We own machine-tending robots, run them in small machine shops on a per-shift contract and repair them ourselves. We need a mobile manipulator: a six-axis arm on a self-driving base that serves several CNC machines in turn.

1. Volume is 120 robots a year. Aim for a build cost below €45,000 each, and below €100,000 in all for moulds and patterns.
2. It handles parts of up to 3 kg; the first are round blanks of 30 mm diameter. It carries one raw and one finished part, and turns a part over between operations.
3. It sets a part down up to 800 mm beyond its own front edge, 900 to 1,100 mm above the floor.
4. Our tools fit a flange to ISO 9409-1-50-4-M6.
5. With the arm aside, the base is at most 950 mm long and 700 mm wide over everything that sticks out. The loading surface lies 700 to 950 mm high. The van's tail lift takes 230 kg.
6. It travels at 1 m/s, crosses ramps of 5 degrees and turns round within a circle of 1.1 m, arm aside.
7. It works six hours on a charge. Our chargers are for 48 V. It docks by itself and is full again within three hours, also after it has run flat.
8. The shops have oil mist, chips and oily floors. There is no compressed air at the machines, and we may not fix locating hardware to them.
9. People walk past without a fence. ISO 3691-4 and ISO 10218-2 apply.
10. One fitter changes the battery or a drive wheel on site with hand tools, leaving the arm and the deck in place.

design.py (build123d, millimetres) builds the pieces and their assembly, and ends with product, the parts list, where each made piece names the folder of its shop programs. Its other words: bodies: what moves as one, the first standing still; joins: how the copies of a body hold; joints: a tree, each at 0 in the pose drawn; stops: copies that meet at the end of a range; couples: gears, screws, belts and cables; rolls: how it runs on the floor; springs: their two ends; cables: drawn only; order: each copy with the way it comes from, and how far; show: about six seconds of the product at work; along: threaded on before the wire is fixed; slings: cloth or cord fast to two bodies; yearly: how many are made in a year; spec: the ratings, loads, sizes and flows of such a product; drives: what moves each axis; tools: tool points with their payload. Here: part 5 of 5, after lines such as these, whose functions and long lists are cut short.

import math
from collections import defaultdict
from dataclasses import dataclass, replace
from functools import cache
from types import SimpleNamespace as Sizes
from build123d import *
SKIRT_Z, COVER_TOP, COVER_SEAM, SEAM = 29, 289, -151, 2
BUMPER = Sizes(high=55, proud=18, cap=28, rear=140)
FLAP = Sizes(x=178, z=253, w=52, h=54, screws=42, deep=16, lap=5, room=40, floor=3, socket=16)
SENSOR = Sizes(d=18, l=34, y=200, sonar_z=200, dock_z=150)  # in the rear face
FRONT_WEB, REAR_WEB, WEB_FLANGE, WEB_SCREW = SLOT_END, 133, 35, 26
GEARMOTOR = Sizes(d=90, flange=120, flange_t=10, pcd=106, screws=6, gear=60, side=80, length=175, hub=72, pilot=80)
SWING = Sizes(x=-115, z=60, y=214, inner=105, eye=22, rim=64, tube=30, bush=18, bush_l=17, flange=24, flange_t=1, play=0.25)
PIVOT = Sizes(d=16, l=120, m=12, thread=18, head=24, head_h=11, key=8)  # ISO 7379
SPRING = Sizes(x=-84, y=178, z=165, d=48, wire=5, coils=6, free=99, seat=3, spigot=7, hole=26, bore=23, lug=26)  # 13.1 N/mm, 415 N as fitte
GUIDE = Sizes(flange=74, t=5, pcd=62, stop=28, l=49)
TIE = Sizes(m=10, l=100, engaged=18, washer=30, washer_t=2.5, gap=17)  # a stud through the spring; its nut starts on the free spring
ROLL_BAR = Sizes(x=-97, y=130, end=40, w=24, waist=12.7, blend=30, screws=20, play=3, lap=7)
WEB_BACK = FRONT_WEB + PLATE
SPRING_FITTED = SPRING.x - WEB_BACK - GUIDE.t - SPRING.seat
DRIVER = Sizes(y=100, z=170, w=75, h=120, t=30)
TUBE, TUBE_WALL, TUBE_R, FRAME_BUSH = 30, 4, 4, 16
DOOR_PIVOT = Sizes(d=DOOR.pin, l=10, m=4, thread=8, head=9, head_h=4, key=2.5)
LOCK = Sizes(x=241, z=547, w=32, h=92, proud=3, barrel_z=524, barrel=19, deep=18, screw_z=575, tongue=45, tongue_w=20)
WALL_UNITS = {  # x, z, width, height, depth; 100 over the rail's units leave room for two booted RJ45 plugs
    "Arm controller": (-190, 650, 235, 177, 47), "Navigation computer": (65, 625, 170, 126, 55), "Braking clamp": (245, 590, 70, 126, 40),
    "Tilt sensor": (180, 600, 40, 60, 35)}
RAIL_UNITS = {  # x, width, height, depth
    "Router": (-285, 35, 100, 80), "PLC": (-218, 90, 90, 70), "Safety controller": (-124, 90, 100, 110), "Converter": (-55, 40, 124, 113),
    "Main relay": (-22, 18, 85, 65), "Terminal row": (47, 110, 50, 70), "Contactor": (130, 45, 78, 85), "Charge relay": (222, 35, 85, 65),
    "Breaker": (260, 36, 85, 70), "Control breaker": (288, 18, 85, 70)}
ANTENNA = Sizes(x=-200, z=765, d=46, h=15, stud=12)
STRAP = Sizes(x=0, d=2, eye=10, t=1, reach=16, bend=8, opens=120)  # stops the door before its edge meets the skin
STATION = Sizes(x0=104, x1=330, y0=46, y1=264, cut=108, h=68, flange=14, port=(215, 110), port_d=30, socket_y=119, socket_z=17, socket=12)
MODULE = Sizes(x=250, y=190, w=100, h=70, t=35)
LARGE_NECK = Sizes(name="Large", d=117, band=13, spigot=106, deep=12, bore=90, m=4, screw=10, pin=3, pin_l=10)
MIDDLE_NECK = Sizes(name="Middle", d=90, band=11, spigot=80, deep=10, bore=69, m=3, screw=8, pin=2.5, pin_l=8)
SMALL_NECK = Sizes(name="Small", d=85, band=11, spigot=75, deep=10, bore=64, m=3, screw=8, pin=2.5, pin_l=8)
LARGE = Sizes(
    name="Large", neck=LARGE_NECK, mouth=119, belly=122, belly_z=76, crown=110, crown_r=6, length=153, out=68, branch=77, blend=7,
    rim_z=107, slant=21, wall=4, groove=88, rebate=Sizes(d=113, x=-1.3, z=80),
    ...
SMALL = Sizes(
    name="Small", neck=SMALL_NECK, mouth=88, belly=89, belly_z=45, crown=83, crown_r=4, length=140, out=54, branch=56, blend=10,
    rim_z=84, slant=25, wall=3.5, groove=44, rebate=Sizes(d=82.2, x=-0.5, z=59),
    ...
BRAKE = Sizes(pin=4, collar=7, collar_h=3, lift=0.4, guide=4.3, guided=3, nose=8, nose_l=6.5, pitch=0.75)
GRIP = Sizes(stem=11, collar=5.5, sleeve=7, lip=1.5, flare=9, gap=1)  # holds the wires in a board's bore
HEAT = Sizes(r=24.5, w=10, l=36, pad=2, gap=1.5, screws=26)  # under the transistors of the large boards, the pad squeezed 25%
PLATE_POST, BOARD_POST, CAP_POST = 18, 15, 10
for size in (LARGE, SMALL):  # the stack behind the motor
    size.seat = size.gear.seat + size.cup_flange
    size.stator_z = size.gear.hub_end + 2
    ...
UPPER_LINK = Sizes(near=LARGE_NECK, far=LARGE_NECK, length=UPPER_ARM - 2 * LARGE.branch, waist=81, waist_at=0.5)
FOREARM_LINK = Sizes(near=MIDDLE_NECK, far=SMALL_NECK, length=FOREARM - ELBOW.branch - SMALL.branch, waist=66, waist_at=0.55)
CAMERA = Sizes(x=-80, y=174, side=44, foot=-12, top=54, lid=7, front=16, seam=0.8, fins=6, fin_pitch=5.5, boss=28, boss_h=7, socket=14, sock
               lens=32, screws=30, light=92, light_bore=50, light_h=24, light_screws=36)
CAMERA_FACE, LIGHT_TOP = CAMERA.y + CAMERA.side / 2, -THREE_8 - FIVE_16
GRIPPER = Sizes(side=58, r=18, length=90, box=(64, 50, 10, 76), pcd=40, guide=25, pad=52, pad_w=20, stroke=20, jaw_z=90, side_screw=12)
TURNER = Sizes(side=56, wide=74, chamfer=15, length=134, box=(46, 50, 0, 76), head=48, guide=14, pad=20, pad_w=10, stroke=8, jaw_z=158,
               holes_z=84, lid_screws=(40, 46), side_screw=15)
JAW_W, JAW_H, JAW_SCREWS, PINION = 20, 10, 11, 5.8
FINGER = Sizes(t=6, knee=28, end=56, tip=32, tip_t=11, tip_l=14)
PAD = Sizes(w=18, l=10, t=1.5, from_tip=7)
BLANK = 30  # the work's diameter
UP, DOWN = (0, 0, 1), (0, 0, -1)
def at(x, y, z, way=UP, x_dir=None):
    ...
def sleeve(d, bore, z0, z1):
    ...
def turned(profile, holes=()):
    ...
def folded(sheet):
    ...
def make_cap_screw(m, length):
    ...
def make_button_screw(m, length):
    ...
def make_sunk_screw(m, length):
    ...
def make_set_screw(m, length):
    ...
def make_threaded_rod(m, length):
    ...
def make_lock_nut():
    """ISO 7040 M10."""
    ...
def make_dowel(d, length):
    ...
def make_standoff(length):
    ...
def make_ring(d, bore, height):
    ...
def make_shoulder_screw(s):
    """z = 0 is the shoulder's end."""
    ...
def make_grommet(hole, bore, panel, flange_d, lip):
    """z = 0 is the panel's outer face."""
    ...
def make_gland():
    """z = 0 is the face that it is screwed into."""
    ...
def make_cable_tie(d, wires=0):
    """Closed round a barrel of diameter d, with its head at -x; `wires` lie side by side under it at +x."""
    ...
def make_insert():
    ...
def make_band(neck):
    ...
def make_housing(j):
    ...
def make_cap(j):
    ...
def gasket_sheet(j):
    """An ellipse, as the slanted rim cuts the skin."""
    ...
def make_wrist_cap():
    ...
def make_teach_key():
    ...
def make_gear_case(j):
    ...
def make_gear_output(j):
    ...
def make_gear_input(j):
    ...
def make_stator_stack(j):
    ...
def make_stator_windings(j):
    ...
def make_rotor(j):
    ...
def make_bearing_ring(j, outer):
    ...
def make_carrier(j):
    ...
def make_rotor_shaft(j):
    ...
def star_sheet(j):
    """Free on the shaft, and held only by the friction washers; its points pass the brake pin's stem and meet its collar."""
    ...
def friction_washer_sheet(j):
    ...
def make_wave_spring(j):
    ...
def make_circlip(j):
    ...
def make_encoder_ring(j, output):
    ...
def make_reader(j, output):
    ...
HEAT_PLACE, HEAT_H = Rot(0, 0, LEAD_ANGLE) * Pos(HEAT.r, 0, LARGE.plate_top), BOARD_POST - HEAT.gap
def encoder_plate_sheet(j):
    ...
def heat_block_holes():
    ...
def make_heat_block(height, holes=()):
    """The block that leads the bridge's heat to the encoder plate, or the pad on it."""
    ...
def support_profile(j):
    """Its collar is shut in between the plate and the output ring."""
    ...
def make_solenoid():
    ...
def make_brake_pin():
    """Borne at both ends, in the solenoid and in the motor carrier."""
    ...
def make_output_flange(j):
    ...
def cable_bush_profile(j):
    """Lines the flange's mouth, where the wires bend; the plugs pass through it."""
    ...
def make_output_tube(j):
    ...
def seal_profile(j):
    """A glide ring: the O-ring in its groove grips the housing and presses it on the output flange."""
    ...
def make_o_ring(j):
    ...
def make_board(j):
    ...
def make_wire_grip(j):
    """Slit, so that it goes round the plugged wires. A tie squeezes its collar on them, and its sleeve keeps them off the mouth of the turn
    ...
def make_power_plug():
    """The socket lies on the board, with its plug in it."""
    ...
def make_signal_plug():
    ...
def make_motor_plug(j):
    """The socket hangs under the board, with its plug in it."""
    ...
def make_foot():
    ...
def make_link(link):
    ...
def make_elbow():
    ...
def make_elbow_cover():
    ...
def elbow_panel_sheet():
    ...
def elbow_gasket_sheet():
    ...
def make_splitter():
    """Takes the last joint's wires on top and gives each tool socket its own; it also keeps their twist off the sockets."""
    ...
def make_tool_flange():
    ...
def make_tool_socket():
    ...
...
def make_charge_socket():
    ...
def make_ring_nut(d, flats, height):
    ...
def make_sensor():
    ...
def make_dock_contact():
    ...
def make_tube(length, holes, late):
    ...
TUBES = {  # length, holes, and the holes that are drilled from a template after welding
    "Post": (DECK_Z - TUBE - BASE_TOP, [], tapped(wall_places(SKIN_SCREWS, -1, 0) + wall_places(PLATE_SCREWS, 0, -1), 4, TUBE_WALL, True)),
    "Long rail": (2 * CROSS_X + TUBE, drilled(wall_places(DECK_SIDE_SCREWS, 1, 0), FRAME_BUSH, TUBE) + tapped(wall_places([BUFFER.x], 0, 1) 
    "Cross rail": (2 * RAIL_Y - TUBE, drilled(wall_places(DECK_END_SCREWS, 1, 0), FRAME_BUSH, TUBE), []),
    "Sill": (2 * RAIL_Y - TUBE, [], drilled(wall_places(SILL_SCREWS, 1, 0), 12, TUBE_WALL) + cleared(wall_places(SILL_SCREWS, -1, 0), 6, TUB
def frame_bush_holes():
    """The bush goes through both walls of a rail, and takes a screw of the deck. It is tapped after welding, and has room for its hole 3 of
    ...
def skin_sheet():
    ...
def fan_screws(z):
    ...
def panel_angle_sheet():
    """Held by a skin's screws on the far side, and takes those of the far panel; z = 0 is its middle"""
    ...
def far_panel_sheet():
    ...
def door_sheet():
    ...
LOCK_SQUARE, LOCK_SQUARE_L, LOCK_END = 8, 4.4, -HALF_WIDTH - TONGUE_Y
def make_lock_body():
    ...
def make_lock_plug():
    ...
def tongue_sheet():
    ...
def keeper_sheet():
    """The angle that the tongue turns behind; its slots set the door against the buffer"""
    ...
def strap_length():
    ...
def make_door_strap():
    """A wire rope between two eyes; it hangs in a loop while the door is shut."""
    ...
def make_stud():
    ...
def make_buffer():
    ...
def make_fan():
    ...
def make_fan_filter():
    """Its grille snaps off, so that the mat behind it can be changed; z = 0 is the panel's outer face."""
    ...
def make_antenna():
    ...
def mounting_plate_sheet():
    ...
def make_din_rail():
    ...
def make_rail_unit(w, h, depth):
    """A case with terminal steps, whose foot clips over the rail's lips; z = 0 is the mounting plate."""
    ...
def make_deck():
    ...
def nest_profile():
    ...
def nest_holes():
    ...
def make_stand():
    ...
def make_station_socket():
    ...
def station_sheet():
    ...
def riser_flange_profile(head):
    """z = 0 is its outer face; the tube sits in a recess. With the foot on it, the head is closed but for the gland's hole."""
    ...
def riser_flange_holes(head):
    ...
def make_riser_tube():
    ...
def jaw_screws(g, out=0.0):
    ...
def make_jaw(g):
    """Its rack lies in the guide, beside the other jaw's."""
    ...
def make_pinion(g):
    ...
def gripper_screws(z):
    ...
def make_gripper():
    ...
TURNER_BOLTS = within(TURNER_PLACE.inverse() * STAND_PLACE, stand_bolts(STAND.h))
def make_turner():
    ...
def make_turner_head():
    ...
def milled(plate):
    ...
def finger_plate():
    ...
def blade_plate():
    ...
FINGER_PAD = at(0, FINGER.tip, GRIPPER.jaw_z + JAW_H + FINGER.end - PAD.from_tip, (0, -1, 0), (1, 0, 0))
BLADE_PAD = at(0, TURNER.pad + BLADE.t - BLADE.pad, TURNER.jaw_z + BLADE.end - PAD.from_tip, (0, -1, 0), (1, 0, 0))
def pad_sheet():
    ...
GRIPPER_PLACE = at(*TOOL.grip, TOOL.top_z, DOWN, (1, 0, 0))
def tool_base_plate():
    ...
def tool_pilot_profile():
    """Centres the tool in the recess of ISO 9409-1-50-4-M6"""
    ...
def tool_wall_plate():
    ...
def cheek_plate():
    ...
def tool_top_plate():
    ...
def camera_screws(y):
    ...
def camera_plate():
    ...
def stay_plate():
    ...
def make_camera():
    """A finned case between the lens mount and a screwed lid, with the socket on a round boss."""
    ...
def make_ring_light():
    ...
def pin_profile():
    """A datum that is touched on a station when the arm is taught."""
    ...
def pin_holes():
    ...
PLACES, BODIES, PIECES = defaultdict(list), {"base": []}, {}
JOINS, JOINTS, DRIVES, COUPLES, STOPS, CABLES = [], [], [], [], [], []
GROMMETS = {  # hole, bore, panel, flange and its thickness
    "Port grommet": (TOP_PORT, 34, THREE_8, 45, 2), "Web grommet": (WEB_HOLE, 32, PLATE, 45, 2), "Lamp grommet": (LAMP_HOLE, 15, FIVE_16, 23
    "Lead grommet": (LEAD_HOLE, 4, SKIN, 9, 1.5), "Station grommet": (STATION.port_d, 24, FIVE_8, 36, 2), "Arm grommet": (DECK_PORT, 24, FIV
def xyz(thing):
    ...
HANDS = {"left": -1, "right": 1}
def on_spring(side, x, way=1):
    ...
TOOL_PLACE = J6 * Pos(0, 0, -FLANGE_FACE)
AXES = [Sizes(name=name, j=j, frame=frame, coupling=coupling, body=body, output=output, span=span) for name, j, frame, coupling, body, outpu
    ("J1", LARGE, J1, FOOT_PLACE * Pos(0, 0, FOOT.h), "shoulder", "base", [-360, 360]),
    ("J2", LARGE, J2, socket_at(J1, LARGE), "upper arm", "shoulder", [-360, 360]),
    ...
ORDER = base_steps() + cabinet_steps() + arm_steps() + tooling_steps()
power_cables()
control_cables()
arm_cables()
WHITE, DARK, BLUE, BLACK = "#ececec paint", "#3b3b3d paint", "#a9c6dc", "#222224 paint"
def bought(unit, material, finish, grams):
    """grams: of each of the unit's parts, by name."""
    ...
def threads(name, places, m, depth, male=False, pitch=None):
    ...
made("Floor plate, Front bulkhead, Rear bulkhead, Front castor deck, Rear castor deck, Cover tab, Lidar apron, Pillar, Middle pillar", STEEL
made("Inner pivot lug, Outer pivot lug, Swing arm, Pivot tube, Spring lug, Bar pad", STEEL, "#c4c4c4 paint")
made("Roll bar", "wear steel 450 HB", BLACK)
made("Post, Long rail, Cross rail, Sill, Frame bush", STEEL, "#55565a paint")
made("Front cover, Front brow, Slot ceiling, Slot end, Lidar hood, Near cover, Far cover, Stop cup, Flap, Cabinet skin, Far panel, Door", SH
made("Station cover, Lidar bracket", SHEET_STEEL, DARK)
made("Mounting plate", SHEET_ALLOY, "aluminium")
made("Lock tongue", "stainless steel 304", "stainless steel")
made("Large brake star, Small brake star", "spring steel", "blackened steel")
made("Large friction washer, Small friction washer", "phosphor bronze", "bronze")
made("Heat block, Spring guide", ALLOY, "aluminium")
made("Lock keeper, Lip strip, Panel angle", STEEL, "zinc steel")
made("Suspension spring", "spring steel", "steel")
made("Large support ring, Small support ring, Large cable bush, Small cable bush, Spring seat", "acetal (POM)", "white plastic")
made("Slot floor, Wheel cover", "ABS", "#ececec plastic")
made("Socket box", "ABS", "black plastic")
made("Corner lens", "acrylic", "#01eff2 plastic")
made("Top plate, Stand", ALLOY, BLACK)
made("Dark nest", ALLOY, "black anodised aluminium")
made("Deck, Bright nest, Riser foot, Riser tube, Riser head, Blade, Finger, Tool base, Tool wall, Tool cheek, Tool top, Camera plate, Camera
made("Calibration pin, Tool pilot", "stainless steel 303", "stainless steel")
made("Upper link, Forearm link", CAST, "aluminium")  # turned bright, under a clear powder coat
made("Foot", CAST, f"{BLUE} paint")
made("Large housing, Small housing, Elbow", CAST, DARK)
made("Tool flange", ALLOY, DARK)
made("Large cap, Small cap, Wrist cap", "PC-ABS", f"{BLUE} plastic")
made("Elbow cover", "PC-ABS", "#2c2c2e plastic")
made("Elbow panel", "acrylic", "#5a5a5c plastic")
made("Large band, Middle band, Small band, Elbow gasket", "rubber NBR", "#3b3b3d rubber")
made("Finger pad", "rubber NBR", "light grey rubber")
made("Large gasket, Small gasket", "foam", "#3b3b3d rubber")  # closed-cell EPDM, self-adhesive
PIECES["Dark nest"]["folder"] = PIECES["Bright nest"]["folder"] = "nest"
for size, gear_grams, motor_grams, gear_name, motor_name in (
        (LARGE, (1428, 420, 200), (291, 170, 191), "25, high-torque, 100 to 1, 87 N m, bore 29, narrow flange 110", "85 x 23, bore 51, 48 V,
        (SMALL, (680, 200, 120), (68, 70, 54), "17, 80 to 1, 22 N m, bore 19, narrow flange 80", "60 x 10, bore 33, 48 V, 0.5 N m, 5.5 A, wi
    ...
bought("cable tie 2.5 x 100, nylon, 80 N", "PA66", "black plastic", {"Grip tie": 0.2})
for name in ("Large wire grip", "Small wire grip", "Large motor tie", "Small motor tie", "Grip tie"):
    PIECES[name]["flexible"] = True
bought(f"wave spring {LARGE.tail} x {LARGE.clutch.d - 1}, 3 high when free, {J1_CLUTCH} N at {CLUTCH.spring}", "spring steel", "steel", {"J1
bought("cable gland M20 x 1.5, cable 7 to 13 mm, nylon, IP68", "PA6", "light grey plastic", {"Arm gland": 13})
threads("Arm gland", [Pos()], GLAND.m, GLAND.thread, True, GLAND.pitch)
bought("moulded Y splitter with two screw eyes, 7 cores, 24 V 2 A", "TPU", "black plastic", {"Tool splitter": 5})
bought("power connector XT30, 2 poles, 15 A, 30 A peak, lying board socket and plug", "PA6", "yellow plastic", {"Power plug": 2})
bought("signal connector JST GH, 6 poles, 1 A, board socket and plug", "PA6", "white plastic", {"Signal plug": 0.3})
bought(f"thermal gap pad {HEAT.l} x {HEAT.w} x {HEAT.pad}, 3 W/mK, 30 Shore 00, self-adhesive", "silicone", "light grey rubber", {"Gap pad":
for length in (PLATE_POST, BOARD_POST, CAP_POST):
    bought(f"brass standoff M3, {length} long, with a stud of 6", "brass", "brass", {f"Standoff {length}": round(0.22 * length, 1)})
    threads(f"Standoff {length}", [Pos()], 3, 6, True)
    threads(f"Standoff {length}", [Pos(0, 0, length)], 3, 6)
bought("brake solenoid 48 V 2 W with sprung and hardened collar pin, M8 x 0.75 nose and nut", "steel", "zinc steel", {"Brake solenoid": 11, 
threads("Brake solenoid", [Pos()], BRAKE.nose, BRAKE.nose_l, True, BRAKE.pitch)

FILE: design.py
threads("Solenoid nut", [Pos(0, 0, 2.5)], BRAKE.nose, 2.5, pitch=BRAKE.pitch)
bought("membrane key 32, self-adhesive, one NO contact 24 V 50 mA, with a lead of 150 and plug", "PET", "#2c2c2e plastic", {"Teach key": 2})
bought("M8 sensor socket, 8 poles, 24 V 2 A", "brass", "nickel", {"Tool socket": 6})
threads("Tool socket", [Pos()], 8, 9, True, 1)
bought("swivel castor, top plate 77 x 67, 75 x 25 polyurethane, 75 kg", "zinc steel", "zinc steel", {"Castor plate": 153, "Castor fork": 194, "Castor wheel": 87})
PIECES["Castor wheel"].update(material="polyurethane", finish="dark grey plastic")
bought("flanged composite bush 16 x 18 x 17, flange 24", "steel lined with bronze and PTFE", "zinc steel", {"Pivot bush": 9})
bought("large or penny washer ISO7093 M10, 30 x 2.5, zinc steel", "steel", "zinc steel", {"Tie washer": 12})
bought("brushless servo motor with gearbox 48 V 400 W, planetary 20 to 1, with two-channel safety encoder and power-off brake", "steel", "dark grey steel", {"Gearmotor case": 3900, "Gearmotor hub": 900})
threads("Gearmotor case", motor_screws(0), 6, GEARMOTOR.flange_t)
threads("Gearmotor hub", wheel_screws(HUB_FACE), 6, 14)
bought("drive wheel 200 x 50, polyurethane on aluminium, 300 kg", "polyurethane on aluminium", "#3a3a3c plastic", {"Drive wheel": 1800})
bought("lithium iron phosphate battery 48 V 40 Ah with protection board, thermistor, fuse, CAN gauge and a contact that opens at 5%", "steel", "#30486a paint", {"Battery": 19300})
bought("safety lidar 24 V 6 W, 275 degrees, with switched fields", "aluminium", "#2b2422 paint", {"Lidar": 800, "Lidar lamp": 5})
PIECES["Lidar lamp"].update(material="PC", finish="#2bdc5a plastic")
threads("Lidar", lidar_screws(0), 5, 8)
bought("LED strip 24 V 3 W, self-adhesive", "silicone", "white plastic", {"LED strip": 6})
for name, length, grams in (("Front", "1.1 m", 330), ("Near", "0.5 m, left", 170), ("Far", "0.5 m, right", 170)):
    bought(f"safety edge 26 x 18 with end cap and plug, self-adhesive, {length}", "rubber EPDM", "black rubber", {f"{name} bumper": grams})
for name, (hole, bore, panel, flange_d, lip) in GROMMETS.items():
    grams = round((panel * (hole ** 2 - bore ** 2) + 2 * lip * (flange_d ** 2 - bore ** 2)) / 1000, 1)
    bought(f"rubber grommet for a {hole} mm hole, {hole} x {bore}, {panel:.1f} mm panel", "rubber", "black rubber", {name: grams})
    PIECES[name]["flexible"] = True
bought(f"wire rope lanyard {STRAP.d} x {strap_length():.0f} with two eyes for M4, 2 kN", "stainless steel wire rope", "stainless steel", {"Door strap": 12})
PIECES["Door strap"]["flexible"] = True
for name, size, grams in (("Door pivot", DOOR_PIVOT, 4), ("Pivot screw", PIVOT, 240)):
    bought(f"shoulder screw {size.d} x {size.l}, M{size.m}, 12.9", "alloy steel 12.9", "blackened steel", {name: grams})
    threads(name, [Pos(0, 0, -2)], size.m, size.thread - 2, True)
for name, moving, unit, finish in (("Stop button", "head", "mushroom stop button 40, latching, two NC contacts 24 V 6 A, for a 22.3 hole", "#d8323a plastic"),
                                   ("Start button", "cap", "start button, one NO contact 24 V 6 A, for a 22.3 hole", "green plastic"),
                                   ("Release button", "cap", "brake release button, push on and push off, one NO and one NC contact 60 V 2 A, for a 22.3 hole", "blue plastic"),
                                   ("Key switch", "key", "key switch, off and on, 60 V 2 A, for a 22.3 hole", "chrome")):
    bought(unit, "PA6", "black plastic", {f"{name} body": 14, f"{name} {moving}": 14, f"{name} contacts": 30})
    PIECES[f"{name} {moving}"]["finish"] = finish
    threads(f"{name} body", [Pos(0, 0, -0.5)], 22, 12.5, True, 1.5)
    threads(f"{name} contacts", [Pos()], 22, 12, pitch=1.5)
bought("panel socket M16, 2 poles 60 V 10 A and 2 pilot poles, with nut", "brass", "nickel", {"Charge socket": 16, "Charge socket nut": 2.5})
threads("Charge socket", [Pos()], FLAP.socket, 14, True, 1)
threads("Charge socket nut", [Pos(0, 0, 3)], FLAP.socket, 3, pitch=1)
bought("charging contact 60 V 30 A on an insulating block", "PA6", "brass", {"Dock contact": 60})
for name, unit, material, finish, grams, d, length in (
        ("Sonar", "ultrasonic safety sensor M18, 24 V 1 W, with nut", "PBT", "black plastic", 14, SENSOR.d, SENSOR.l),
        ("Dock sensor", "coded magnetic switch M18, one NO contact 60 V 0.3 A, with nut", "PBT", "black plastic", 14, SENSOR.d, SENSOR.l),
        ("Antenna", "puck antenna for 2.4 and 5 GHz, M12 stud with nut, coaxial lead", "ABS", "black plastic", 35, ANTENNA.stud, 10),
        ("Station socket", "service socket M12, 5 poles, 24 V 2 A, with nut", "PA6", "black plastic", 4, STATION.socket, 9)):
    bought(unit, material, finish, {name: grams, f"{name} nut": 1})
    threads(name, [Pos()], d, length, True, 1)
    threads(f"{name} nut", [Pos(0, 0, 4)], d, 4, pitch=1)
bought("flush cabinet lock 32 x 92, quarter turn, with nut", "zinc", "chrome", {"Lock body": 58, "Lock plug": 22, "Lock nut": 7})
threads("Lock body", [Pos(0, 0, -0.5)], LOCK.barrel, 16, True, 1)
threads("Lock nut", [Pos(0, 0, 4)], LOCK.barrel, 4, pitch=1)
threads("Lock plug", [at(0, 0, LOCK_END - LOCK_SQUARE_L, DOWN)], 5, 11)
bought("rubber buffer 15 x 24 with M4 stud", "rubber", "black rubber", {"Door buffer": 7})
threads("Door buffer", [Pos()], 4, 8, True)
bought("axial fan 92 x 92 x 25, 24 V 3 W, with finger guard and M4 inserts", "PBT", "black plastic", {"Fan": 85})
threads("Fan", fan_screws(0), 4, 8)
bought("filter guard for a 92 mm fan, with a snap-off grille and a washable mat", "PA6", "black plastic", {"Fan filter": 45})
bought("DIN rail 35 x 7.5, EN 60715", "steel", "zinc steel", {"DIN rail": 215})
for name, unit, finish, grams in (
        ("Wheel driver", "servo driver 48 V 25 A peak, CAN, with brake output, release input and safe torque off", "#2f3134 paint", 350),
        ("Arm controller", "six-axis motion controller 48 V 10 A, 20 A peak, with electronic fuse and soft start, CAN, two-wire Ethernet", "#2f3134 paint", 1700),
        ("Navigation computer", "fanless computer 24 V 35 W with inertial unit", "#2f3134 paint", 1300),
        ("Braking clamp", "braking chopper 56 V 100 W with resistor", "grey paint", 450),
        ("Tilt sensor", "safety tilt sensor 24 V 1 W, one axis of 360 degrees, two channels", "#2f3134 paint", 200),
        ("Station controller", "gripper controller 24 V 2 A", "#2f3134 paint", 220),
        ("Router", "wireless router and switch 24 V 6 W, for DIN rail", "grey plastic", 300),
        ("PLC", "PLC 24 V, 14 inputs and 10 outputs, for DIN rail", "grey plastic", 380),
        ("Safety controller", "safety controller 24 V, two channels, with speed monitor for two encoders, for DIN rail", "yellow plastic", 480),
        ("Converter", "DC converter 48 V to 24 V 240 W, for DIN rail", "grey plastic", 760),
        ("Terminal row", "terminal block row 41 A with four fuses of 15 A, for DIN rail", "light grey plastic", 260),
        ("Contactor", "DC contactor 48 V 50 A, coil 24 V, for DIN rail", "dark grey plastic", 480),
        ("Main relay", "DC relay 60 V 10 A, coil 48 V, for DIN rail", "grey plastic", 90),
        ("Charge relay", "DC relay, 2 poles, 60 V 25 A, coil 48 V, for DIN rail", "grey plastic", 200),
        ("Breaker", "DC circuit breaker, 2 poles, 25 A, for DIN rail", "white plastic", 240),
        ("Control breaker", "DC circuit breaker, 1 pole, 6 A, for DIN rail", "white plastic", 120)):
    bought(unit, "PC" if "plastic" in finish else "aluminium", finish, {name: grams})
bought("servo gripper 24 V with rack set, 40 mm stroke, 140 N, self-locking", "aluminium", BLACK, {"Gripper body": 820, "Gripper jaw": 35, "Gripper pinion": 0.5})
bought("servo rotary gripper 24 V with rack set, 16 mm stroke, 100 N, 0.5 N m, with brake", "aluminium", BLACK, {"Turner body": 1200, "Turner head": 150, "Turner jaw": 15, "Turner pinion": 0.5})
threads("Gripper body", gripper_screws(0), 5, 10)
threads("Turner body", TURNER_BOLTS, 6, 11)
for name, size in (("Gripper jaw", GRIPPER), ("Turner jaw", TURNER)):
    threads(name, jaw_screws(size), 3, 7)
    PIECES[name].update(material="steel", finish="bright steel")
bought("smart camera 24 V 4 W with 12 mm lens and two-wire Ethernet", "aluminium", BLACK, {"Camera": 220})
threads("Camera", camera_screws(CAMERA_FACE), 3, 6)
bought(f"LED ring light {CAMERA.light}, 24 V 6 W", "aluminium", BLACK, {"Ring light": 170})
PIECES.update({"Insert M3": {"bought": "INSERT M3x4"}, "Door washer": {"bought": "NYLON M5"}, "Stud M4x8": {"bought": "STUD M4x8"},
               "Nut M3": {"bought": "ISO4032 M3"}, "Nut M4": {"bought": "ISO4032 M4"},
               "Lock nut M10": {"bought": f"ISO7040 M{TIE.m}"}, "Spring tie": {"bought": f"ROD M{TIE.m}x{TIE.l}"}})


def pose(*angles):
    return {axis.name: angle for axis, angle in zip(AXES, angles)}


def copies(name, piece):
    return [place * piece for place in PLACES[name]]


if __name__ == "__main__":
    assembly = Compound(children=[
        *copies("Battery", make_battery()),  # Battery
        *copies("Floor plate", folded(floor_sheet())),  # Floor plate
        *copies("Front bulkhead", folded(bulkhead_sheet(FRONT_WEB))),  # Front bulkhead
        *copies("Rear bulkhead", folded(bulkhead_sheet(REAR_WEB))),  # Rear bulkhead
        *copies("Front castor deck", folded(castor_deck_sheet(-1))),  # Front castor deck
        *copies("Rear castor deck", folded(castor_deck_sheet(1))),  # Rear castor deck
        *copies("Cover tab", folded(tab_sheet())),  # Cover tab
        *copies("Pillar", make_pillar("Pillar")),  # Pillar
        *copies("Middle pillar", make_pillar("Middle pillar")),  # Middle pillar
        *copies("Inner pivot lug", folded(pivot_lug_sheet(True))),  # Inner pivot lug
        *copies("Outer pivot lug", folded(pivot_lug_sheet(False))),  # Outer pivot lug
        *copies("Lidar apron", folded(apron_sheet())),  # Lidar apron
        *copies("Web grommet", make_grommet(*GROMMETS["Web grommet"])),  # Web grommet
        *copies("Lamp grommet", make_grommet(*GROMMETS["Lamp grommet"])),  # Lamp grommet
        *copies("Castor plate", make_castor_plate()),  # Castor plate
        *copies("Castor fork", make_castor_fork()),  # Castor fork
        *copies("Castor wheel", make_castor_wheel()),  # Castor wheel
        *copies("Wheel driver", make_wall_unit(DRIVER.w, DRIVER.h, DRIVER.t)),  # Wheel driver
        *copies("Swing arm", folded(swing_arm_sheet())),  # Swing arm
        *copies("Pivot tube", turned(sleeve(SWING.tube, 0, 0, PIVOT_TUBE_L), pivot_tube_holes())),  # Pivot tube
        *copies("Spring lug", folded(spring_lug_sheet())),  # Spring lug
        *copies("Bar pad", folded(bar_pad_sheet())),  # Bar pad
        *copies("Roll bar", folded(roll_bar_sheet())),  # Roll bar
        *copies("Pivot bush", make_pivot_bush()),  # Pivot bush
        *copies("Pivot screw", make_shoulder_screw(PIVOT)),  # Pivot screw
        *copies("Spring seat", turned(spring_seat_profile())),  # Spring seat
        *copies("Spring guide", turned(spring_guide_profile(), spring_guide_holes())),  # Spring guide
        *copies("Spring tie", make_threaded_rod(TIE.m, TIE.l)),  # Spring tie
        *copies("Tie washer", make_ring(TIE.washer, TIE.m + 0.5, TIE.washer_t)),  # Tie washer
        *copies("Lock nut M10", make_lock_nut()),  # Lock nut M10
        *copies("Gearmotor case", make_gearmotor_case()),  # Gearmotor case
        *copies("Gearmotor hub", make_gearmotor_hub()),  # Gearmotor hub
        *copies("Drive wheel", make_wheel()),  # Drive wheel
        *copies("Suspension spring", make_ring(SPRING.d, SPRING.d - 2 * SPRING.wire, SPRING_FITTED)),  # Suspension spring
        *copies("Lidar bracket", folded(lidar_bracket_sheet())),  # Lidar bracket
        *copies("Lidar", make_lidar()),  # Lidar
        *copies("Lidar lamp", make_lidar_lamp()),  # Lidar lamp
        *copies("Top plate", folded(top_plate_sheet())),  # Top plate
        *copies("Port grommet", make_grommet(*GROMMETS["Port grommet"])),  # Port grommet
        *copies("Front cover", folded(front_cover_sheet())),  # Front cover
        *copies("Lip strip", folded(lip_strip_sheet())),  # Lip strip
        *copies("Front brow", folded(brow_sheet())),  # Front brow
        *copies("Slot ceiling", folded(ceiling_sheet())),  # Slot ceiling
        *copies("Slot end", folded(slot_end_sheet())),  # Slot end
        *copies("Lidar hood", folded(hood_sheet())),  # Lidar hood
        *copies("Slot floor", make_slot_floor()),  # Slot floor
        *copies("Corner lens", folded(lens_sheet())),  # Corner lens
        *copies("LED strip", make_led_strip()),  # LED strip
        *copies("Lead grommet", make_grommet(*GROMMETS["Lead grommet"])),  # Lead grommet
        *copies("Front bumper", make_bumper(-COVER_SEAM)),  # Front bumper
        *copies("Near cover", folded(side_cover_sheet(-1))),  # Near cover
        *copies("Wheel cover", make_wheel_cover()),  # Wheel cover
        *copies("Stop cup", folded(stop_cup_sheet())),  # Stop cup
        *copies("Stop button body", make_operator(11)),  # Stop button body
        *copies("Stop button head", make_stop_head()),  # Stop button head
        *copies("Stop button contacts", make_contact_block()),  # Stop button contacts
        *copies("Socket box", make_socket_box()),  # Socket box
        *copies("Insert M3", make_insert()),  # Insert M3
        *copies("Charge socket", make_charge_socket()),  # Charge socket
        *copies("Charge socket nut", make_ring_nut(FLAP.socket, 19, 3)),  # Charge socket nut
        *copies("Flap", folded(flap_sheet())),  # Flap
        *copies("Dock contact", make_dock_contact()),  # Dock contact
        *copies("Nut M3", make_ring_nut(3, 5.5, 2.4)),  # Nut M3
        *copies("Near bumper", make_bumper(BUMPER.rear, [-1])),  # Near bumper
        *copies("Far cover", folded(side_cover_sheet(1))),  # Far cover
        *copies("Key switch body", make_operator(9)),  # Key switch body
        *copies("Key switch key", make_key()),  # Key switch key
        *copies("Key switch contacts", make_contact_block()),  # Key switch contacts
        *copies("Start button body", make_operator(11)),  # Start button body
        *copies("Start button cap", make_start_cap()),  # Start button cap
        *copies("Start button contacts", make_contact_block()),  # Start button contacts
        *copies("Release button body", make_operator(11)),  # Release button body
        *copies("Release button cap", make_start_cap()),  # Release button cap
        *copies("Release button contacts", make_contact_block()),  # Release button contacts
        *copies("Sonar", make_sensor()),  # Sonar
        *copies("Sonar nut", make_ring_nut(SENSOR.d, 24, 4)),  # Sonar nut
        *copies("Dock sensor", make_sensor()),  # Dock sensor
        *copies("Dock sensor nut", make_ring_nut(SENSOR.d, 24, 4)),  # Dock sensor nut
        *copies("Far bumper", make_bumper(BUMPER.rear, [1])),  # Far bumper
        *copies("Post", make_tube(*TUBES["Post"])),  # Post
        *copies("Long rail", make_tube(*TUBES["Long rail"])),  # Long rail
        *copies("Cross rail", make_tube(*TUBES["Cross rail"])),  # Cross rail
        *copies("Sill", make_tube(*TUBES["Sill"])),  # Sill
        *copies("Frame bush", turned(sleeve(FRAME_BUSH, 0, -TUBE, 0), frame_bush_holes())),  # Frame bush
        *copies("Cabinet skin", folded(skin_sheet())),  # Cabinet skin
        *copies("Panel angle", folded(panel_angle_sheet())),  # Panel angle
        *copies("Far panel", folded(far_panel_sheet())),  # Far panel
        *copies("Lock keeper", folded(keeper_sheet())),  # Lock keeper
        *copies("Fan", make_fan()),  # Fan
        *copies("Fan filter", make_fan_filter()),  # Fan filter
        *copies("Antenna", make_antenna()),  # Antenna
        *copies("Antenna nut", make_ring_nut(ANTENNA.stud, 15, 4)),  # Antenna nut
        *copies("Door buffer", make_buffer()),  # Door buffer
        *copies("DIN rail", make_din_rail()),  # DIN rail
        *copies("Mounting plate", folded(mounting_plate_sheet())),  # Mounting plate
        *copies("Arm controller", make_wall_unit(*WALL_UNITS["Arm controller"][2:])),  # Arm controller
        *copies("Navigation computer", make_wall_unit(*WALL_UNITS["Navigation computer"][2:])),  # Navigation computer
        *copies("Braking clamp", make_wall_unit(*WALL_UNITS["Braking clamp"][2:])),  # Braking clamp
        *copies("Tilt sensor", make_wall_unit(*WALL_UNITS["Tilt sensor"][2:])),  # Tilt sensor
        *copies("Router", make_rail_unit(*RAIL_UNITS["Router"][1:])),  # Router
        *copies("PLC", make_rail_unit(*RAIL_UNITS["PLC"][1:])),  # PLC
        *copies("Safety controller", make_rail_unit(*RAIL_UNITS["Safety controller"][1:])),  # Safety controller
        *copies("Converter", make_rail_unit(*RAIL_UNITS["Converter"][1:])),  # Converter
        *copies("Terminal row", make_rail_unit(*RAIL_UNITS["Terminal row"][1:])),  # Terminal row
        *copies("Contactor", make_rail_unit(*RAIL_UNITS["Contactor"][1:])),  # Contactor
        *copies("Main relay", make_rail_unit(*RAIL_UNITS["Main relay"][1:])),  # Main relay
        *copies("Charge relay", make_rail_unit(*RAIL_UNITS["Charge relay"][1:])),  # Charge relay
        *copies("Breaker", make_rail_unit(*RAIL_UNITS["Breaker"][1:])),  # Breaker
        *copies("Control breaker", make_rail_unit(*RAIL_UNITS["Control breaker"][1:])),  # Control breaker
        *copies("Door", folded(door_sheet())),  # Door
        *copies("Lock body", make_lock_body()),  # Lock body
        *copies("Lock plug", make_lock_plug()),  # Lock plug
        *copies("Lock nut", make_ring_nut(LOCK.barrel, 24, 4)),  # Lock nut
        *copies("Stud M4x8", make_stud()),  # Stud M4x8
        *copies("Door washer", make_ring(10, 5.3, 1)),  # Door washer
        *copies("Door pivot", make_shoulder_screw(DOOR_PIVOT)),  # Door pivot
        *copies("Door strap", make_door_strap()),  # Door strap
        *copies("Nut M4", make_ring_nut(4, 7, 3.2)),  # Nut M4
        *copies("Lock tongue", folded(tongue_sheet())),  # Lock tongue
        *copies("Deck", make_deck()),  # Deck
        *copies("Arm grommet", make_grommet(*GROMMETS["Arm grommet"])),  # Arm grommet
        *copies("Station grommet", make_grommet(*GROMMETS["Station grommet"])),  # Station grommet
        *copies("Bright nest", turned(nest_profile(), nest_holes())),  # Bright nest
        *copies("Dark nest", turned(nest_profile(), nest_holes())),  # Dark nest
        *copies("Station controller", make_wall_unit(MODULE.w, MODULE.h, MODULE.t)),  # Station controller
        *copies("Stand", make_stand()),  # Stand
        *copies("Turner body", make_turner()),  # Turner body
        *copies("Turner head", make_turner_head()),  # Turner head
        *copies("Turner jaw", make_jaw(TURNER)),  # Turner jaw
        *copies("Blade", milled(blade_plate())),  # Blade
        *copies("Finger pad", folded(pad_sheet())),  # Finger pad
        *copies("Turner pinion", make_pinion(TURNER)),  # Turner pinion
        *copies("Station cover", folded(station_sheet())),  # Station cover
        *copies("Station socket", make_station_socket()),  # Station socket
        *copies("Station socket nut", make_ring_nut(STATION.socket, 15, 4)),  # Station socket nut
        *copies("Riser tube", make_riser_tube()),  # Riser tube
        *copies("Riser foot", turned(riser_flange_profile(False), riser_flange_holes(False))),  # Riser foot
        *copies("Riser head", turned(riser_flange_profile(True), riser_flange_holes(True))),  # Riser head
        *copies("Arm gland", make_gland()),  # Arm gland
        *copies("Large housing", make_housing(LARGE)),  # Large housing
        *copies("Large gear case", make_gear_case(LARGE)),  # Large gear case
        *copies("Large gear output", make_gear_output(LARGE)),  # Large gear output
        *copies("Large gear input", make_gear_input(LARGE)),  # Large gear input
        *copies("Large rotor shaft", make_rotor_shaft(LARGE)),  # Large rotor shaft
        *copies("Large motor carrier", make_carrier(LARGE)),  # Large motor carrier
        *copies("Large rotor", make_rotor(LARGE)),  # Large rotor
        *copies("Large stator", make_stator_stack(LARGE)),  # Large stator
        *copies("Large bearing outer", make_bearing_ring(LARGE, True)),  # Large bearing outer
        *copies("Large bearing inner", make_bearing_ring(LARGE, False)),  # Large bearing inner
        *copies("Large windings", make_stator_windings(LARGE)),  # Large windings
        *copies("Large seal", turned(seal_profile(LARGE))),  # Large seal
        *copies("Large O-ring", make_o_ring(LARGE)),  # Large O-ring
        *copies("Large output flange", make_output_flange(LARGE)),  # Large output flange
        *copies("Large output tube", make_output_tube(LARGE)),  # Large output tube
        *copies("Large cable bush", turned(cable_bush_profile(LARGE))),  # Large cable bush
        *copies("Large brake star", folded(star_sheet(LARGE))),  # Large brake star
        *copies("Large friction washer", folded(friction_washer_sheet(LARGE))),  # Large friction washer
        *copies("Large wave spring", make_wave_spring(LARGE)),  # Large wave spring
        *copies("J1 wave spring", make_wave_spring(LARGE)),  # J1 wave spring
        *copies("Large circlip", make_circlip(LARGE)),  # Large circlip
        *copies("Large motor ring", make_encoder_ring(LARGE, False)),  # Large motor ring
        *copies("Standoff 18", make_standoff(PLATE_POST)),  # Standoff 18
        *copies("Standoff 15", make_standoff(BOARD_POST)),  # Standoff 15
        *copies("Large encoder plate", folded(encoder_plate_sheet(LARGE))),  # Large encoder plate
        *copies("Large support ring", turned(support_profile(LARGE))),  # Large support ring
        *copies("Large motor reader", make_reader(LARGE, False)),  # Large motor reader
        *copies("Large output reader", make_reader(LARGE, True)),  # Large output reader
        *copies("Brake solenoid", make_solenoid()),  # Brake solenoid
        *copies("Brake pin", make_brake_pin()),  # Brake pin
        *copies("Solenoid nut", make_ring_nut(BRAKE.nose, 10, 2.5)),  # Solenoid nut
        *copies("Large output ring", make_encoder_ring(LARGE, True)),  # Large output ring
        *copies("Large drive board", make_board(LARGE)),  # Large drive board
        *copies("Large motor plug", make_motor_plug(LARGE)),  # Large motor plug
        *copies("Standoff 10", make_standoff(CAP_POST)),  # Standoff 10
        *copies("Power plug", make_power_plug()),  # Power plug
        *copies("Signal plug", make_signal_plug()),  # Signal plug

        *copies("Heat block", make_heat_block(HEAT_H, heat_block_holes())),  # Heat block
        *copies("Gap pad", make_heat_block(HEAT.pad)),  # Gap pad
        *copies("Small housing", make_housing(SMALL)),  # Small housing
        *copies("Small gear case", make_gear_case(SMALL)),  # Small gear case
        *copies("Small gear output", make_gear_output(SMALL)),  # Small gear output
        *copies("Small gear input", make_gear_input(SMALL)),  # Small gear input
        *copies("Small rotor shaft", make_rotor_shaft(SMALL)),  # Small rotor shaft
        *copies("Small motor carrier", make_carrier(SMALL)),  # Small motor carrier
        *copies("Small rotor", make_rotor(SMALL)),  # Small rotor
        *copies("Small stator", make_stator_stack(SMALL)),  # Small stator
        *copies("Small bearing outer", make_bearing_ring(SMALL, True)),  # Small bearing outer
        *copies("Small bearing inner", make_bearing_ring(SMALL, False)),  # Small bearing inner
        *copies("Small windings", make_stator_windings(SMALL)),  # Small windings
        *copies("Small seal", turned(seal_profile(SMALL))),  # Small seal
        *copies("Small O-ring", make_o_ring(SMALL)),  # Small O-ring
        *copies("Small output flange", make_output_flange(SMALL)),  # Small output flange
        *copies("Small output tube", make_output_tube(SMALL)),  # Small output tube
        *copies("Small cable bush", turned(cable_bush_profile(SMALL))),  # Small cable bush
        *copies("Small brake star", folded(star_sheet(SMALL))),  # Small brake star
        *copies("Small friction washer", folded(friction_washer_sheet(SMALL))),  # Small friction washer
        *copies("Small wave spring", make_wave_spring(SMALL)),  # Small wave spring
        *copies("Small circlip", make_circlip(SMALL)),  # Small circlip
        *copies("Small motor ring", make_encoder_ring(SMALL, False)),  # Small motor ring
        *copies("Small encoder plate", folded(encoder_plate_sheet(SMALL))),  # Small encoder plate
        *copies("Small support ring", turned(support_profile(SMALL))),  # Small support ring
        *copies("Small motor reader", make_reader(SMALL, False)),  # Small motor reader
        *copies("Small output reader", make_reader(SMALL, True)),  # Small output reader
        *copies("Small output ring", make_encoder_ring(SMALL, True)),  # Small output ring
        *copies("Small drive board", make_board(SMALL)),  # Small drive board
        *copies("Small motor plug", make_motor_plug(SMALL)),  # Small motor plug
        *copies("Foot", make_foot()),  # Foot
        *copies("Elbow", make_elbow()),  # Elbow
        *copies("Tool flange", make_tool_flange()),  # Tool flange
        *copies("Large band", make_band(LARGE_NECK)),  # Large band
        *copies("Upper link", make_link(UPPER_LINK)),  # Upper link
        *copies("Forearm link", make_link(FOREARM_LINK)),  # Forearm link
        *copies("Middle band", make_band(MIDDLE_NECK)),  # Middle band
        *copies("Small band", make_band(SMALL_NECK)),  # Small band
        *copies("Tool socket", make_tool_socket()),  # Tool socket
        *copies("Tool splitter", make_splitter()),  # Tool splitter
        *copies("Large wire grip", make_wire_grip(LARGE)),  # Large wire grip
        *copies("Small wire grip", make_wire_grip(SMALL)),  # Small wire grip
        *copies("Grip tie", make_cable_tie(GRIP.stem)),  # Grip tie
        *copies("Large motor tie", make_cable_tie(LARGE.can, 3)),  # Large motor tie
        *copies("Small motor tie", make_cable_tie(SMALL.can, 3)),  # Small motor tie
        *copies("Large cap", make_cap(LARGE)),  # Large cap
        *copies("Large gasket", folded(gasket_sheet(LARGE))),  # Large gasket
        *copies("Small cap", make_cap(SMALL)),  # Small cap
        *copies("Small gasket", folded(gasket_sheet(SMALL))),  # Small gasket
        *copies("Wrist cap", make_wrist_cap()),  # Wrist cap
        *copies("Teach key", make_teach_key()),  # Teach key
        *copies("Elbow cover", make_elbow_cover()),  # Elbow cover
        *copies("Elbow panel", folded(elbow_panel_sheet())),  # Elbow panel
        *copies("Elbow gasket", folded(elbow_gasket_sheet())),  # Elbow gasket
        *copies("Tool base", milled(tool_base_plate())),  # Tool base
        *copies("Tool pilot", turned(tool_pilot_profile())),  # Tool pilot
        *copies("Tool cheek", milled(cheek_plate())),  # Tool cheek
        *copies("Tool wall", milled(tool_wall_plate())),  # Tool wall
        *copies("Tool top", milled(tool_top_plate())),  # Tool top
        *copies("Camera plate", milled(camera_plate())),  # Camera plate
        *copies("Camera stay", milled(stay_plate())),  # Camera stay
        *copies("Camera", make_camera()),  # Camera
        *copies("Ring light", make_ring_light()),  # Ring light
        *copies("Calibration pin", turned(pin_profile(), pin_holes())),  # Calibration pin
        *copies("Gripper body", make_gripper()),  # Gripper body
        *copies("Gripper jaw", make_jaw(GRIPPER)),  # Gripper jaw
        *copies("Finger", milled(finger_plate())),  # Finger
        *copies("Gripper pinion", make_pinion(GRIPPER)),  # Gripper pinion
        *copies("Button screw M3x12", make_button_screw(3, 12)),  # Button screw M3x12
        *copies("Button screw M3x6", make_button_screw(3, 6)),  # Button screw M3x6
        *copies("Button screw M4x10", make_button_screw(4, 10)),  # Button screw M4x10
        *copies("Button screw M4x16", make_button_screw(4, 16)),  # Button screw M4x16
        *copies("Button screw M4x6", make_button_screw(4, 6)),  # Button screw M4x6
        *copies("Button screw M4x8", make_button_screw(4, 8)),  # Button screw M4x8
        *copies("Button screw M5x8", make_button_screw(5, 8)),  # Button screw M5x8
        *copies("Cap screw M2.5x10", make_cap_screw(2.5, 10)),  # Cap screw M2.5x10
        *copies("Cap screw M3x10", make_cap_screw(3, 10)),  # Cap screw M3x10
        *copies("Cap screw M3x12", make_cap_screw(3, 12)),  # Cap screw M3x12
        *copies("Cap screw M3x16", make_cap_screw(3, 16)),  # Cap screw M3x16
        *copies("Cap screw M3x30", make_cap_screw(3, 30)),  # Cap screw M3x30
        *copies("Cap screw M3x6", make_cap_screw(3, 6)),  # Cap screw M3x6
        *copies("Cap screw M3x8", make_cap_screw(3, 8)),  # Cap screw M3x8
        *copies("Cap screw M4x12", make_cap_screw(4, 12)),  # Cap screw M4x12
        *copies("Cap screw M4x16", make_cap_screw(4, 16)),  # Cap screw M4x16
        *copies("Cap screw M4x20", make_cap_screw(4, 20)),  # Cap screw M4x20
        *copies("Cap screw M4x6", make_cap_screw(4, 6)),  # Cap screw M4x6
        *copies("Cap screw M4x8", make_cap_screw(4, 8)),  # Cap screw M4x8
        *copies("Cap screw M5x16", make_cap_screw(5, 16)),  # Cap screw M5x16
        *copies("Cap screw M5x8", make_cap_screw(5, 8)),  # Cap screw M5x8
        *copies("Cap screw M6x10", make_cap_screw(6, 10)),  # Cap screw M6x10
        *copies("Cap screw M6x12", make_cap_screw(6, 12)),  # Cap screw M6x12
        *copies("Cap screw M6x16", make_cap_screw(6, 16)),  # Cap screw M6x16
        *copies("Cap screw M6x20", make_cap_screw(6, 20)),  # Cap screw M6x20
        *copies("Cap screw M6x60", make_cap_screw(6, 60)),  # Cap screw M6x60
        *copies("Cap screw M8x10", make_cap_screw(8, 10)),  # Cap screw M8x10
        *copies("Cap screw M8x20", make_cap_screw(8, 20)),  # Cap screw M8x20
        *copies("Cap screw M8x25", make_cap_screw(8, 25)),  # Cap screw M8x25
        *copies("Dowel 2.5x8", make_dowel(2.5, 8)),  # Dowel 2.5x8
        *copies("Dowel 3x10", make_dowel(3, 10)),  # Dowel 3x10
        *copies("Dowel 5x20", make_dowel(5, 20)),  # Dowel 5x20
        *copies("Dowel 6x12", make_dowel(6, 12)),  # Dowel 6x12
        *copies("Set screw M3x4", make_set_screw(3, 4)),  # Set screw M3x4
        *copies("Sunk screw M3x12", make_sunk_screw(3, 12)),  # Sunk screw M3x12
        *copies("Sunk screw M3x8", make_sunk_screw(3, 8)),  # Sunk screw M3x8
        *copies("Sunk screw M4x10", make_sunk_screw(4, 10)),  # Sunk screw M4x10
    ])

product = {
    "name": "Mobile manipulator with a six-axis arm",
    "yearly": 120,
    "pieces": PIECES,
    "bodies": BODIES,
    "joins": JOINS,
    "joints": JOINTS,
    "stops": STOPS,
    "couples": COUPLES,
    "drives": DRIVES,
    "springs": [{"copy": f"Suspension spring-{k}", "from": ["base", xyz(on_spring(side, WEB_BACK + GUIDE.t))], "to": [f"{hand} swing", xyz(on_spring(side, SPRING.x - SPRING.seat))]}
                for k, (hand, side) in enumerate(HANDS.items(), 1)]
    + [{"copy": "Roll bar-1", **{end: [f"{hand} swing", xyz((ROLL_BAR.x, side * ROLL_BAR.y, ROLL_BAR_Z))] for end, (hand, side) in zip(("from", "to"), HANDS.items())}}],
    "slings": [["Door strap-1", "base", "door"]],
    "rolls": {"along": [-1, 0, 0], "wheels": [[f"{hand} wheel", f"Drive wheel-{k}"] for k, hand in enumerate(HANDS, 1)] + [[f"castor roll {k}", f"Castor wheel-{k}"] for k in range(1, 5)]},
    "tools": [{"on": "Gripper body-1", "at": xyz(TOOL_PLACE * GRIPPER_PLACE * Pos(0, 0, GRIPPER.jaw_z + JAW_H + FINGER.end)), "payload_kg": 3}],
    # 48 V, battery with its own fuse, 25 A breaker: through a 6 A breaker and the main relay the converter, and through two contactors in series the terminal row.
    #   The key and the battery's reserve contact in series switch the main relay: with the key off, or at 5% of charge, nothing draws current.
    #   The battery's gauge is on the computer's CAN, which sends the robot to its dock before that. All supplies share their minus.
    #   Nothing on board is over 60 V, and the charger stands apart, so there is no protective earth.
    # 48 V drives, terminal row, 15 A fuse each: arm controller, braking clamp, two wheel drivers of 25 A peak in the phases.
    #   The drivers' cables also carry CAN from the computer, safe torque off from the safety controller and the brake release, which meet them at the row.
    #   Each wheel driver has one cable for its motor's phases and brake, in 2.5 mm2, and one for its encoder. The encoder's safe output has a cable to the safety controller.
    #   The arm controller feeds 48 V from drive board to drive board, J1 to J6, in 1.5 mm2 on XT30 plugs. Beside it run three twisted pairs:
    #   CAN for the boards, and 24 V 2 A and Ethernet, which the splitter in the tool flange gives with the return to both sockets (gripper; camera and ring light).
    #   Each drive board has a bridge for its motor (18 or 5.5 A, 24 or 9 A peak), a switch for its brake, and 5 V for its two encoders, each on a lead of its own.
    #   It lowers the current when the thermistor of its bridge or of its winding grows hot. The last one reads the teach key.
    # 24 V 10 A, converter: computer, arm controller, router, PLC (four lights, fan, station controller and its turner), safety controller (lidar, sonars, tilt sensor).
    #   Ethernet runs from the router, whose antenna is outside the cabinet, to computer, PLC, lidar and arm controller, and on through that to the camera.
    # The safety controller reads both stop buttons, three bumpers, the lidar's two outputs, the two rear sonars, the tilt sensor, both wheels' encoders, the charge socket's pilot
    #   and the start and release buttons. It has the drives brake to a stand, then drops the contactors, which cuts wheels and arm and sets their brakes.
    #   Its leads to the PLC and the arm controller cut the 24 V of turner and tool, whose jaws lock themselves on the work.
    #   By the wheels' speed and direction it switches the lidar's fields, and stops the robot if it reverses or turns into the blind sector faster than 0.15 m/s.
    #   By the tilt sensor it keeps the robot to 0.3 m/s down a ramp.
    #   The wheels have torque only with the arm drawn in and at rest. The arm controller keeps the tool under 2 m/s, or 0.25 where the lidar is blind, and J1 under 87 N m.
    # After a stop the arm can be pushed through its brakes. The release button, fed from the 6 A breaker, stays in until it is pushed again, and frees the wheels' brakes
    #   on the battery's reserve, whatever key and contactors do; its second contact keeps the drives off.
    # Charging, 54.6 V, to the battery's protection board: 10 A by the socket behind the flap, or 15 A by two docking contacts.
    #   The charger's plug bridges the socket's pilot poles, and the safety controller then takes the wheels' torque off.
    #   The charge relay parts both contacts from the battery until the dock's coded magnet closes the dock sensor, which feeds its coil from the dock's side,
    #   so a robot that has shut down charges too.
    # Cables of several cores are drawn as their sheath. Small plugs, ferrules, the ties in base and cabinet, and the 120 ohm ends of the CAN lines, are not drawn
    "cables": CABLES,
    "order": ORDER,
    "show": [
        {"move": {"roll": 300}, "seconds": 1},
        {"move": pose(-3, -9, -22.5, -31.5, 0, 23), "seconds": 0.7},
        {"move": {"gripper jaw 1": FINGER_PAD.position.Y - PAD.t - BLANK / 2}, "seconds": 0.3},
        {"move": pose(80, 12, -10, 2, 30, -30), "seconds": 0.9},
        {"move": pose(171, -3.5, -29.5, -33, 0, 9), "seconds": 0.9},
        {"move": pose(171, -24.2, -35.7, -59.9, 0, 9), "seconds": 0.6},
        {"move": {"turner jaw 1": BLADE_PAD.position.Y - PAD.t - BLANK / 2, "gripper jaw 1": 0}, "seconds": 0.3},
        {"move": pose(171, -3.5, -29.5, -33, 0, 9), "seconds": 0.5},
        {"move": {**pose(0, 0, 0, 0, 0, 0), "turner": 180}, "seconds": 1.4}],
    "spec": {"grams": 195000, "volts": 48, "run_hours": 6,
             "loads": [{"on": "Gripper body-1", "newtons": 30}],
             "mates": [["Tool flange-1", "PCD 50"], ["Foot-1", "PCD 132"]]},
}
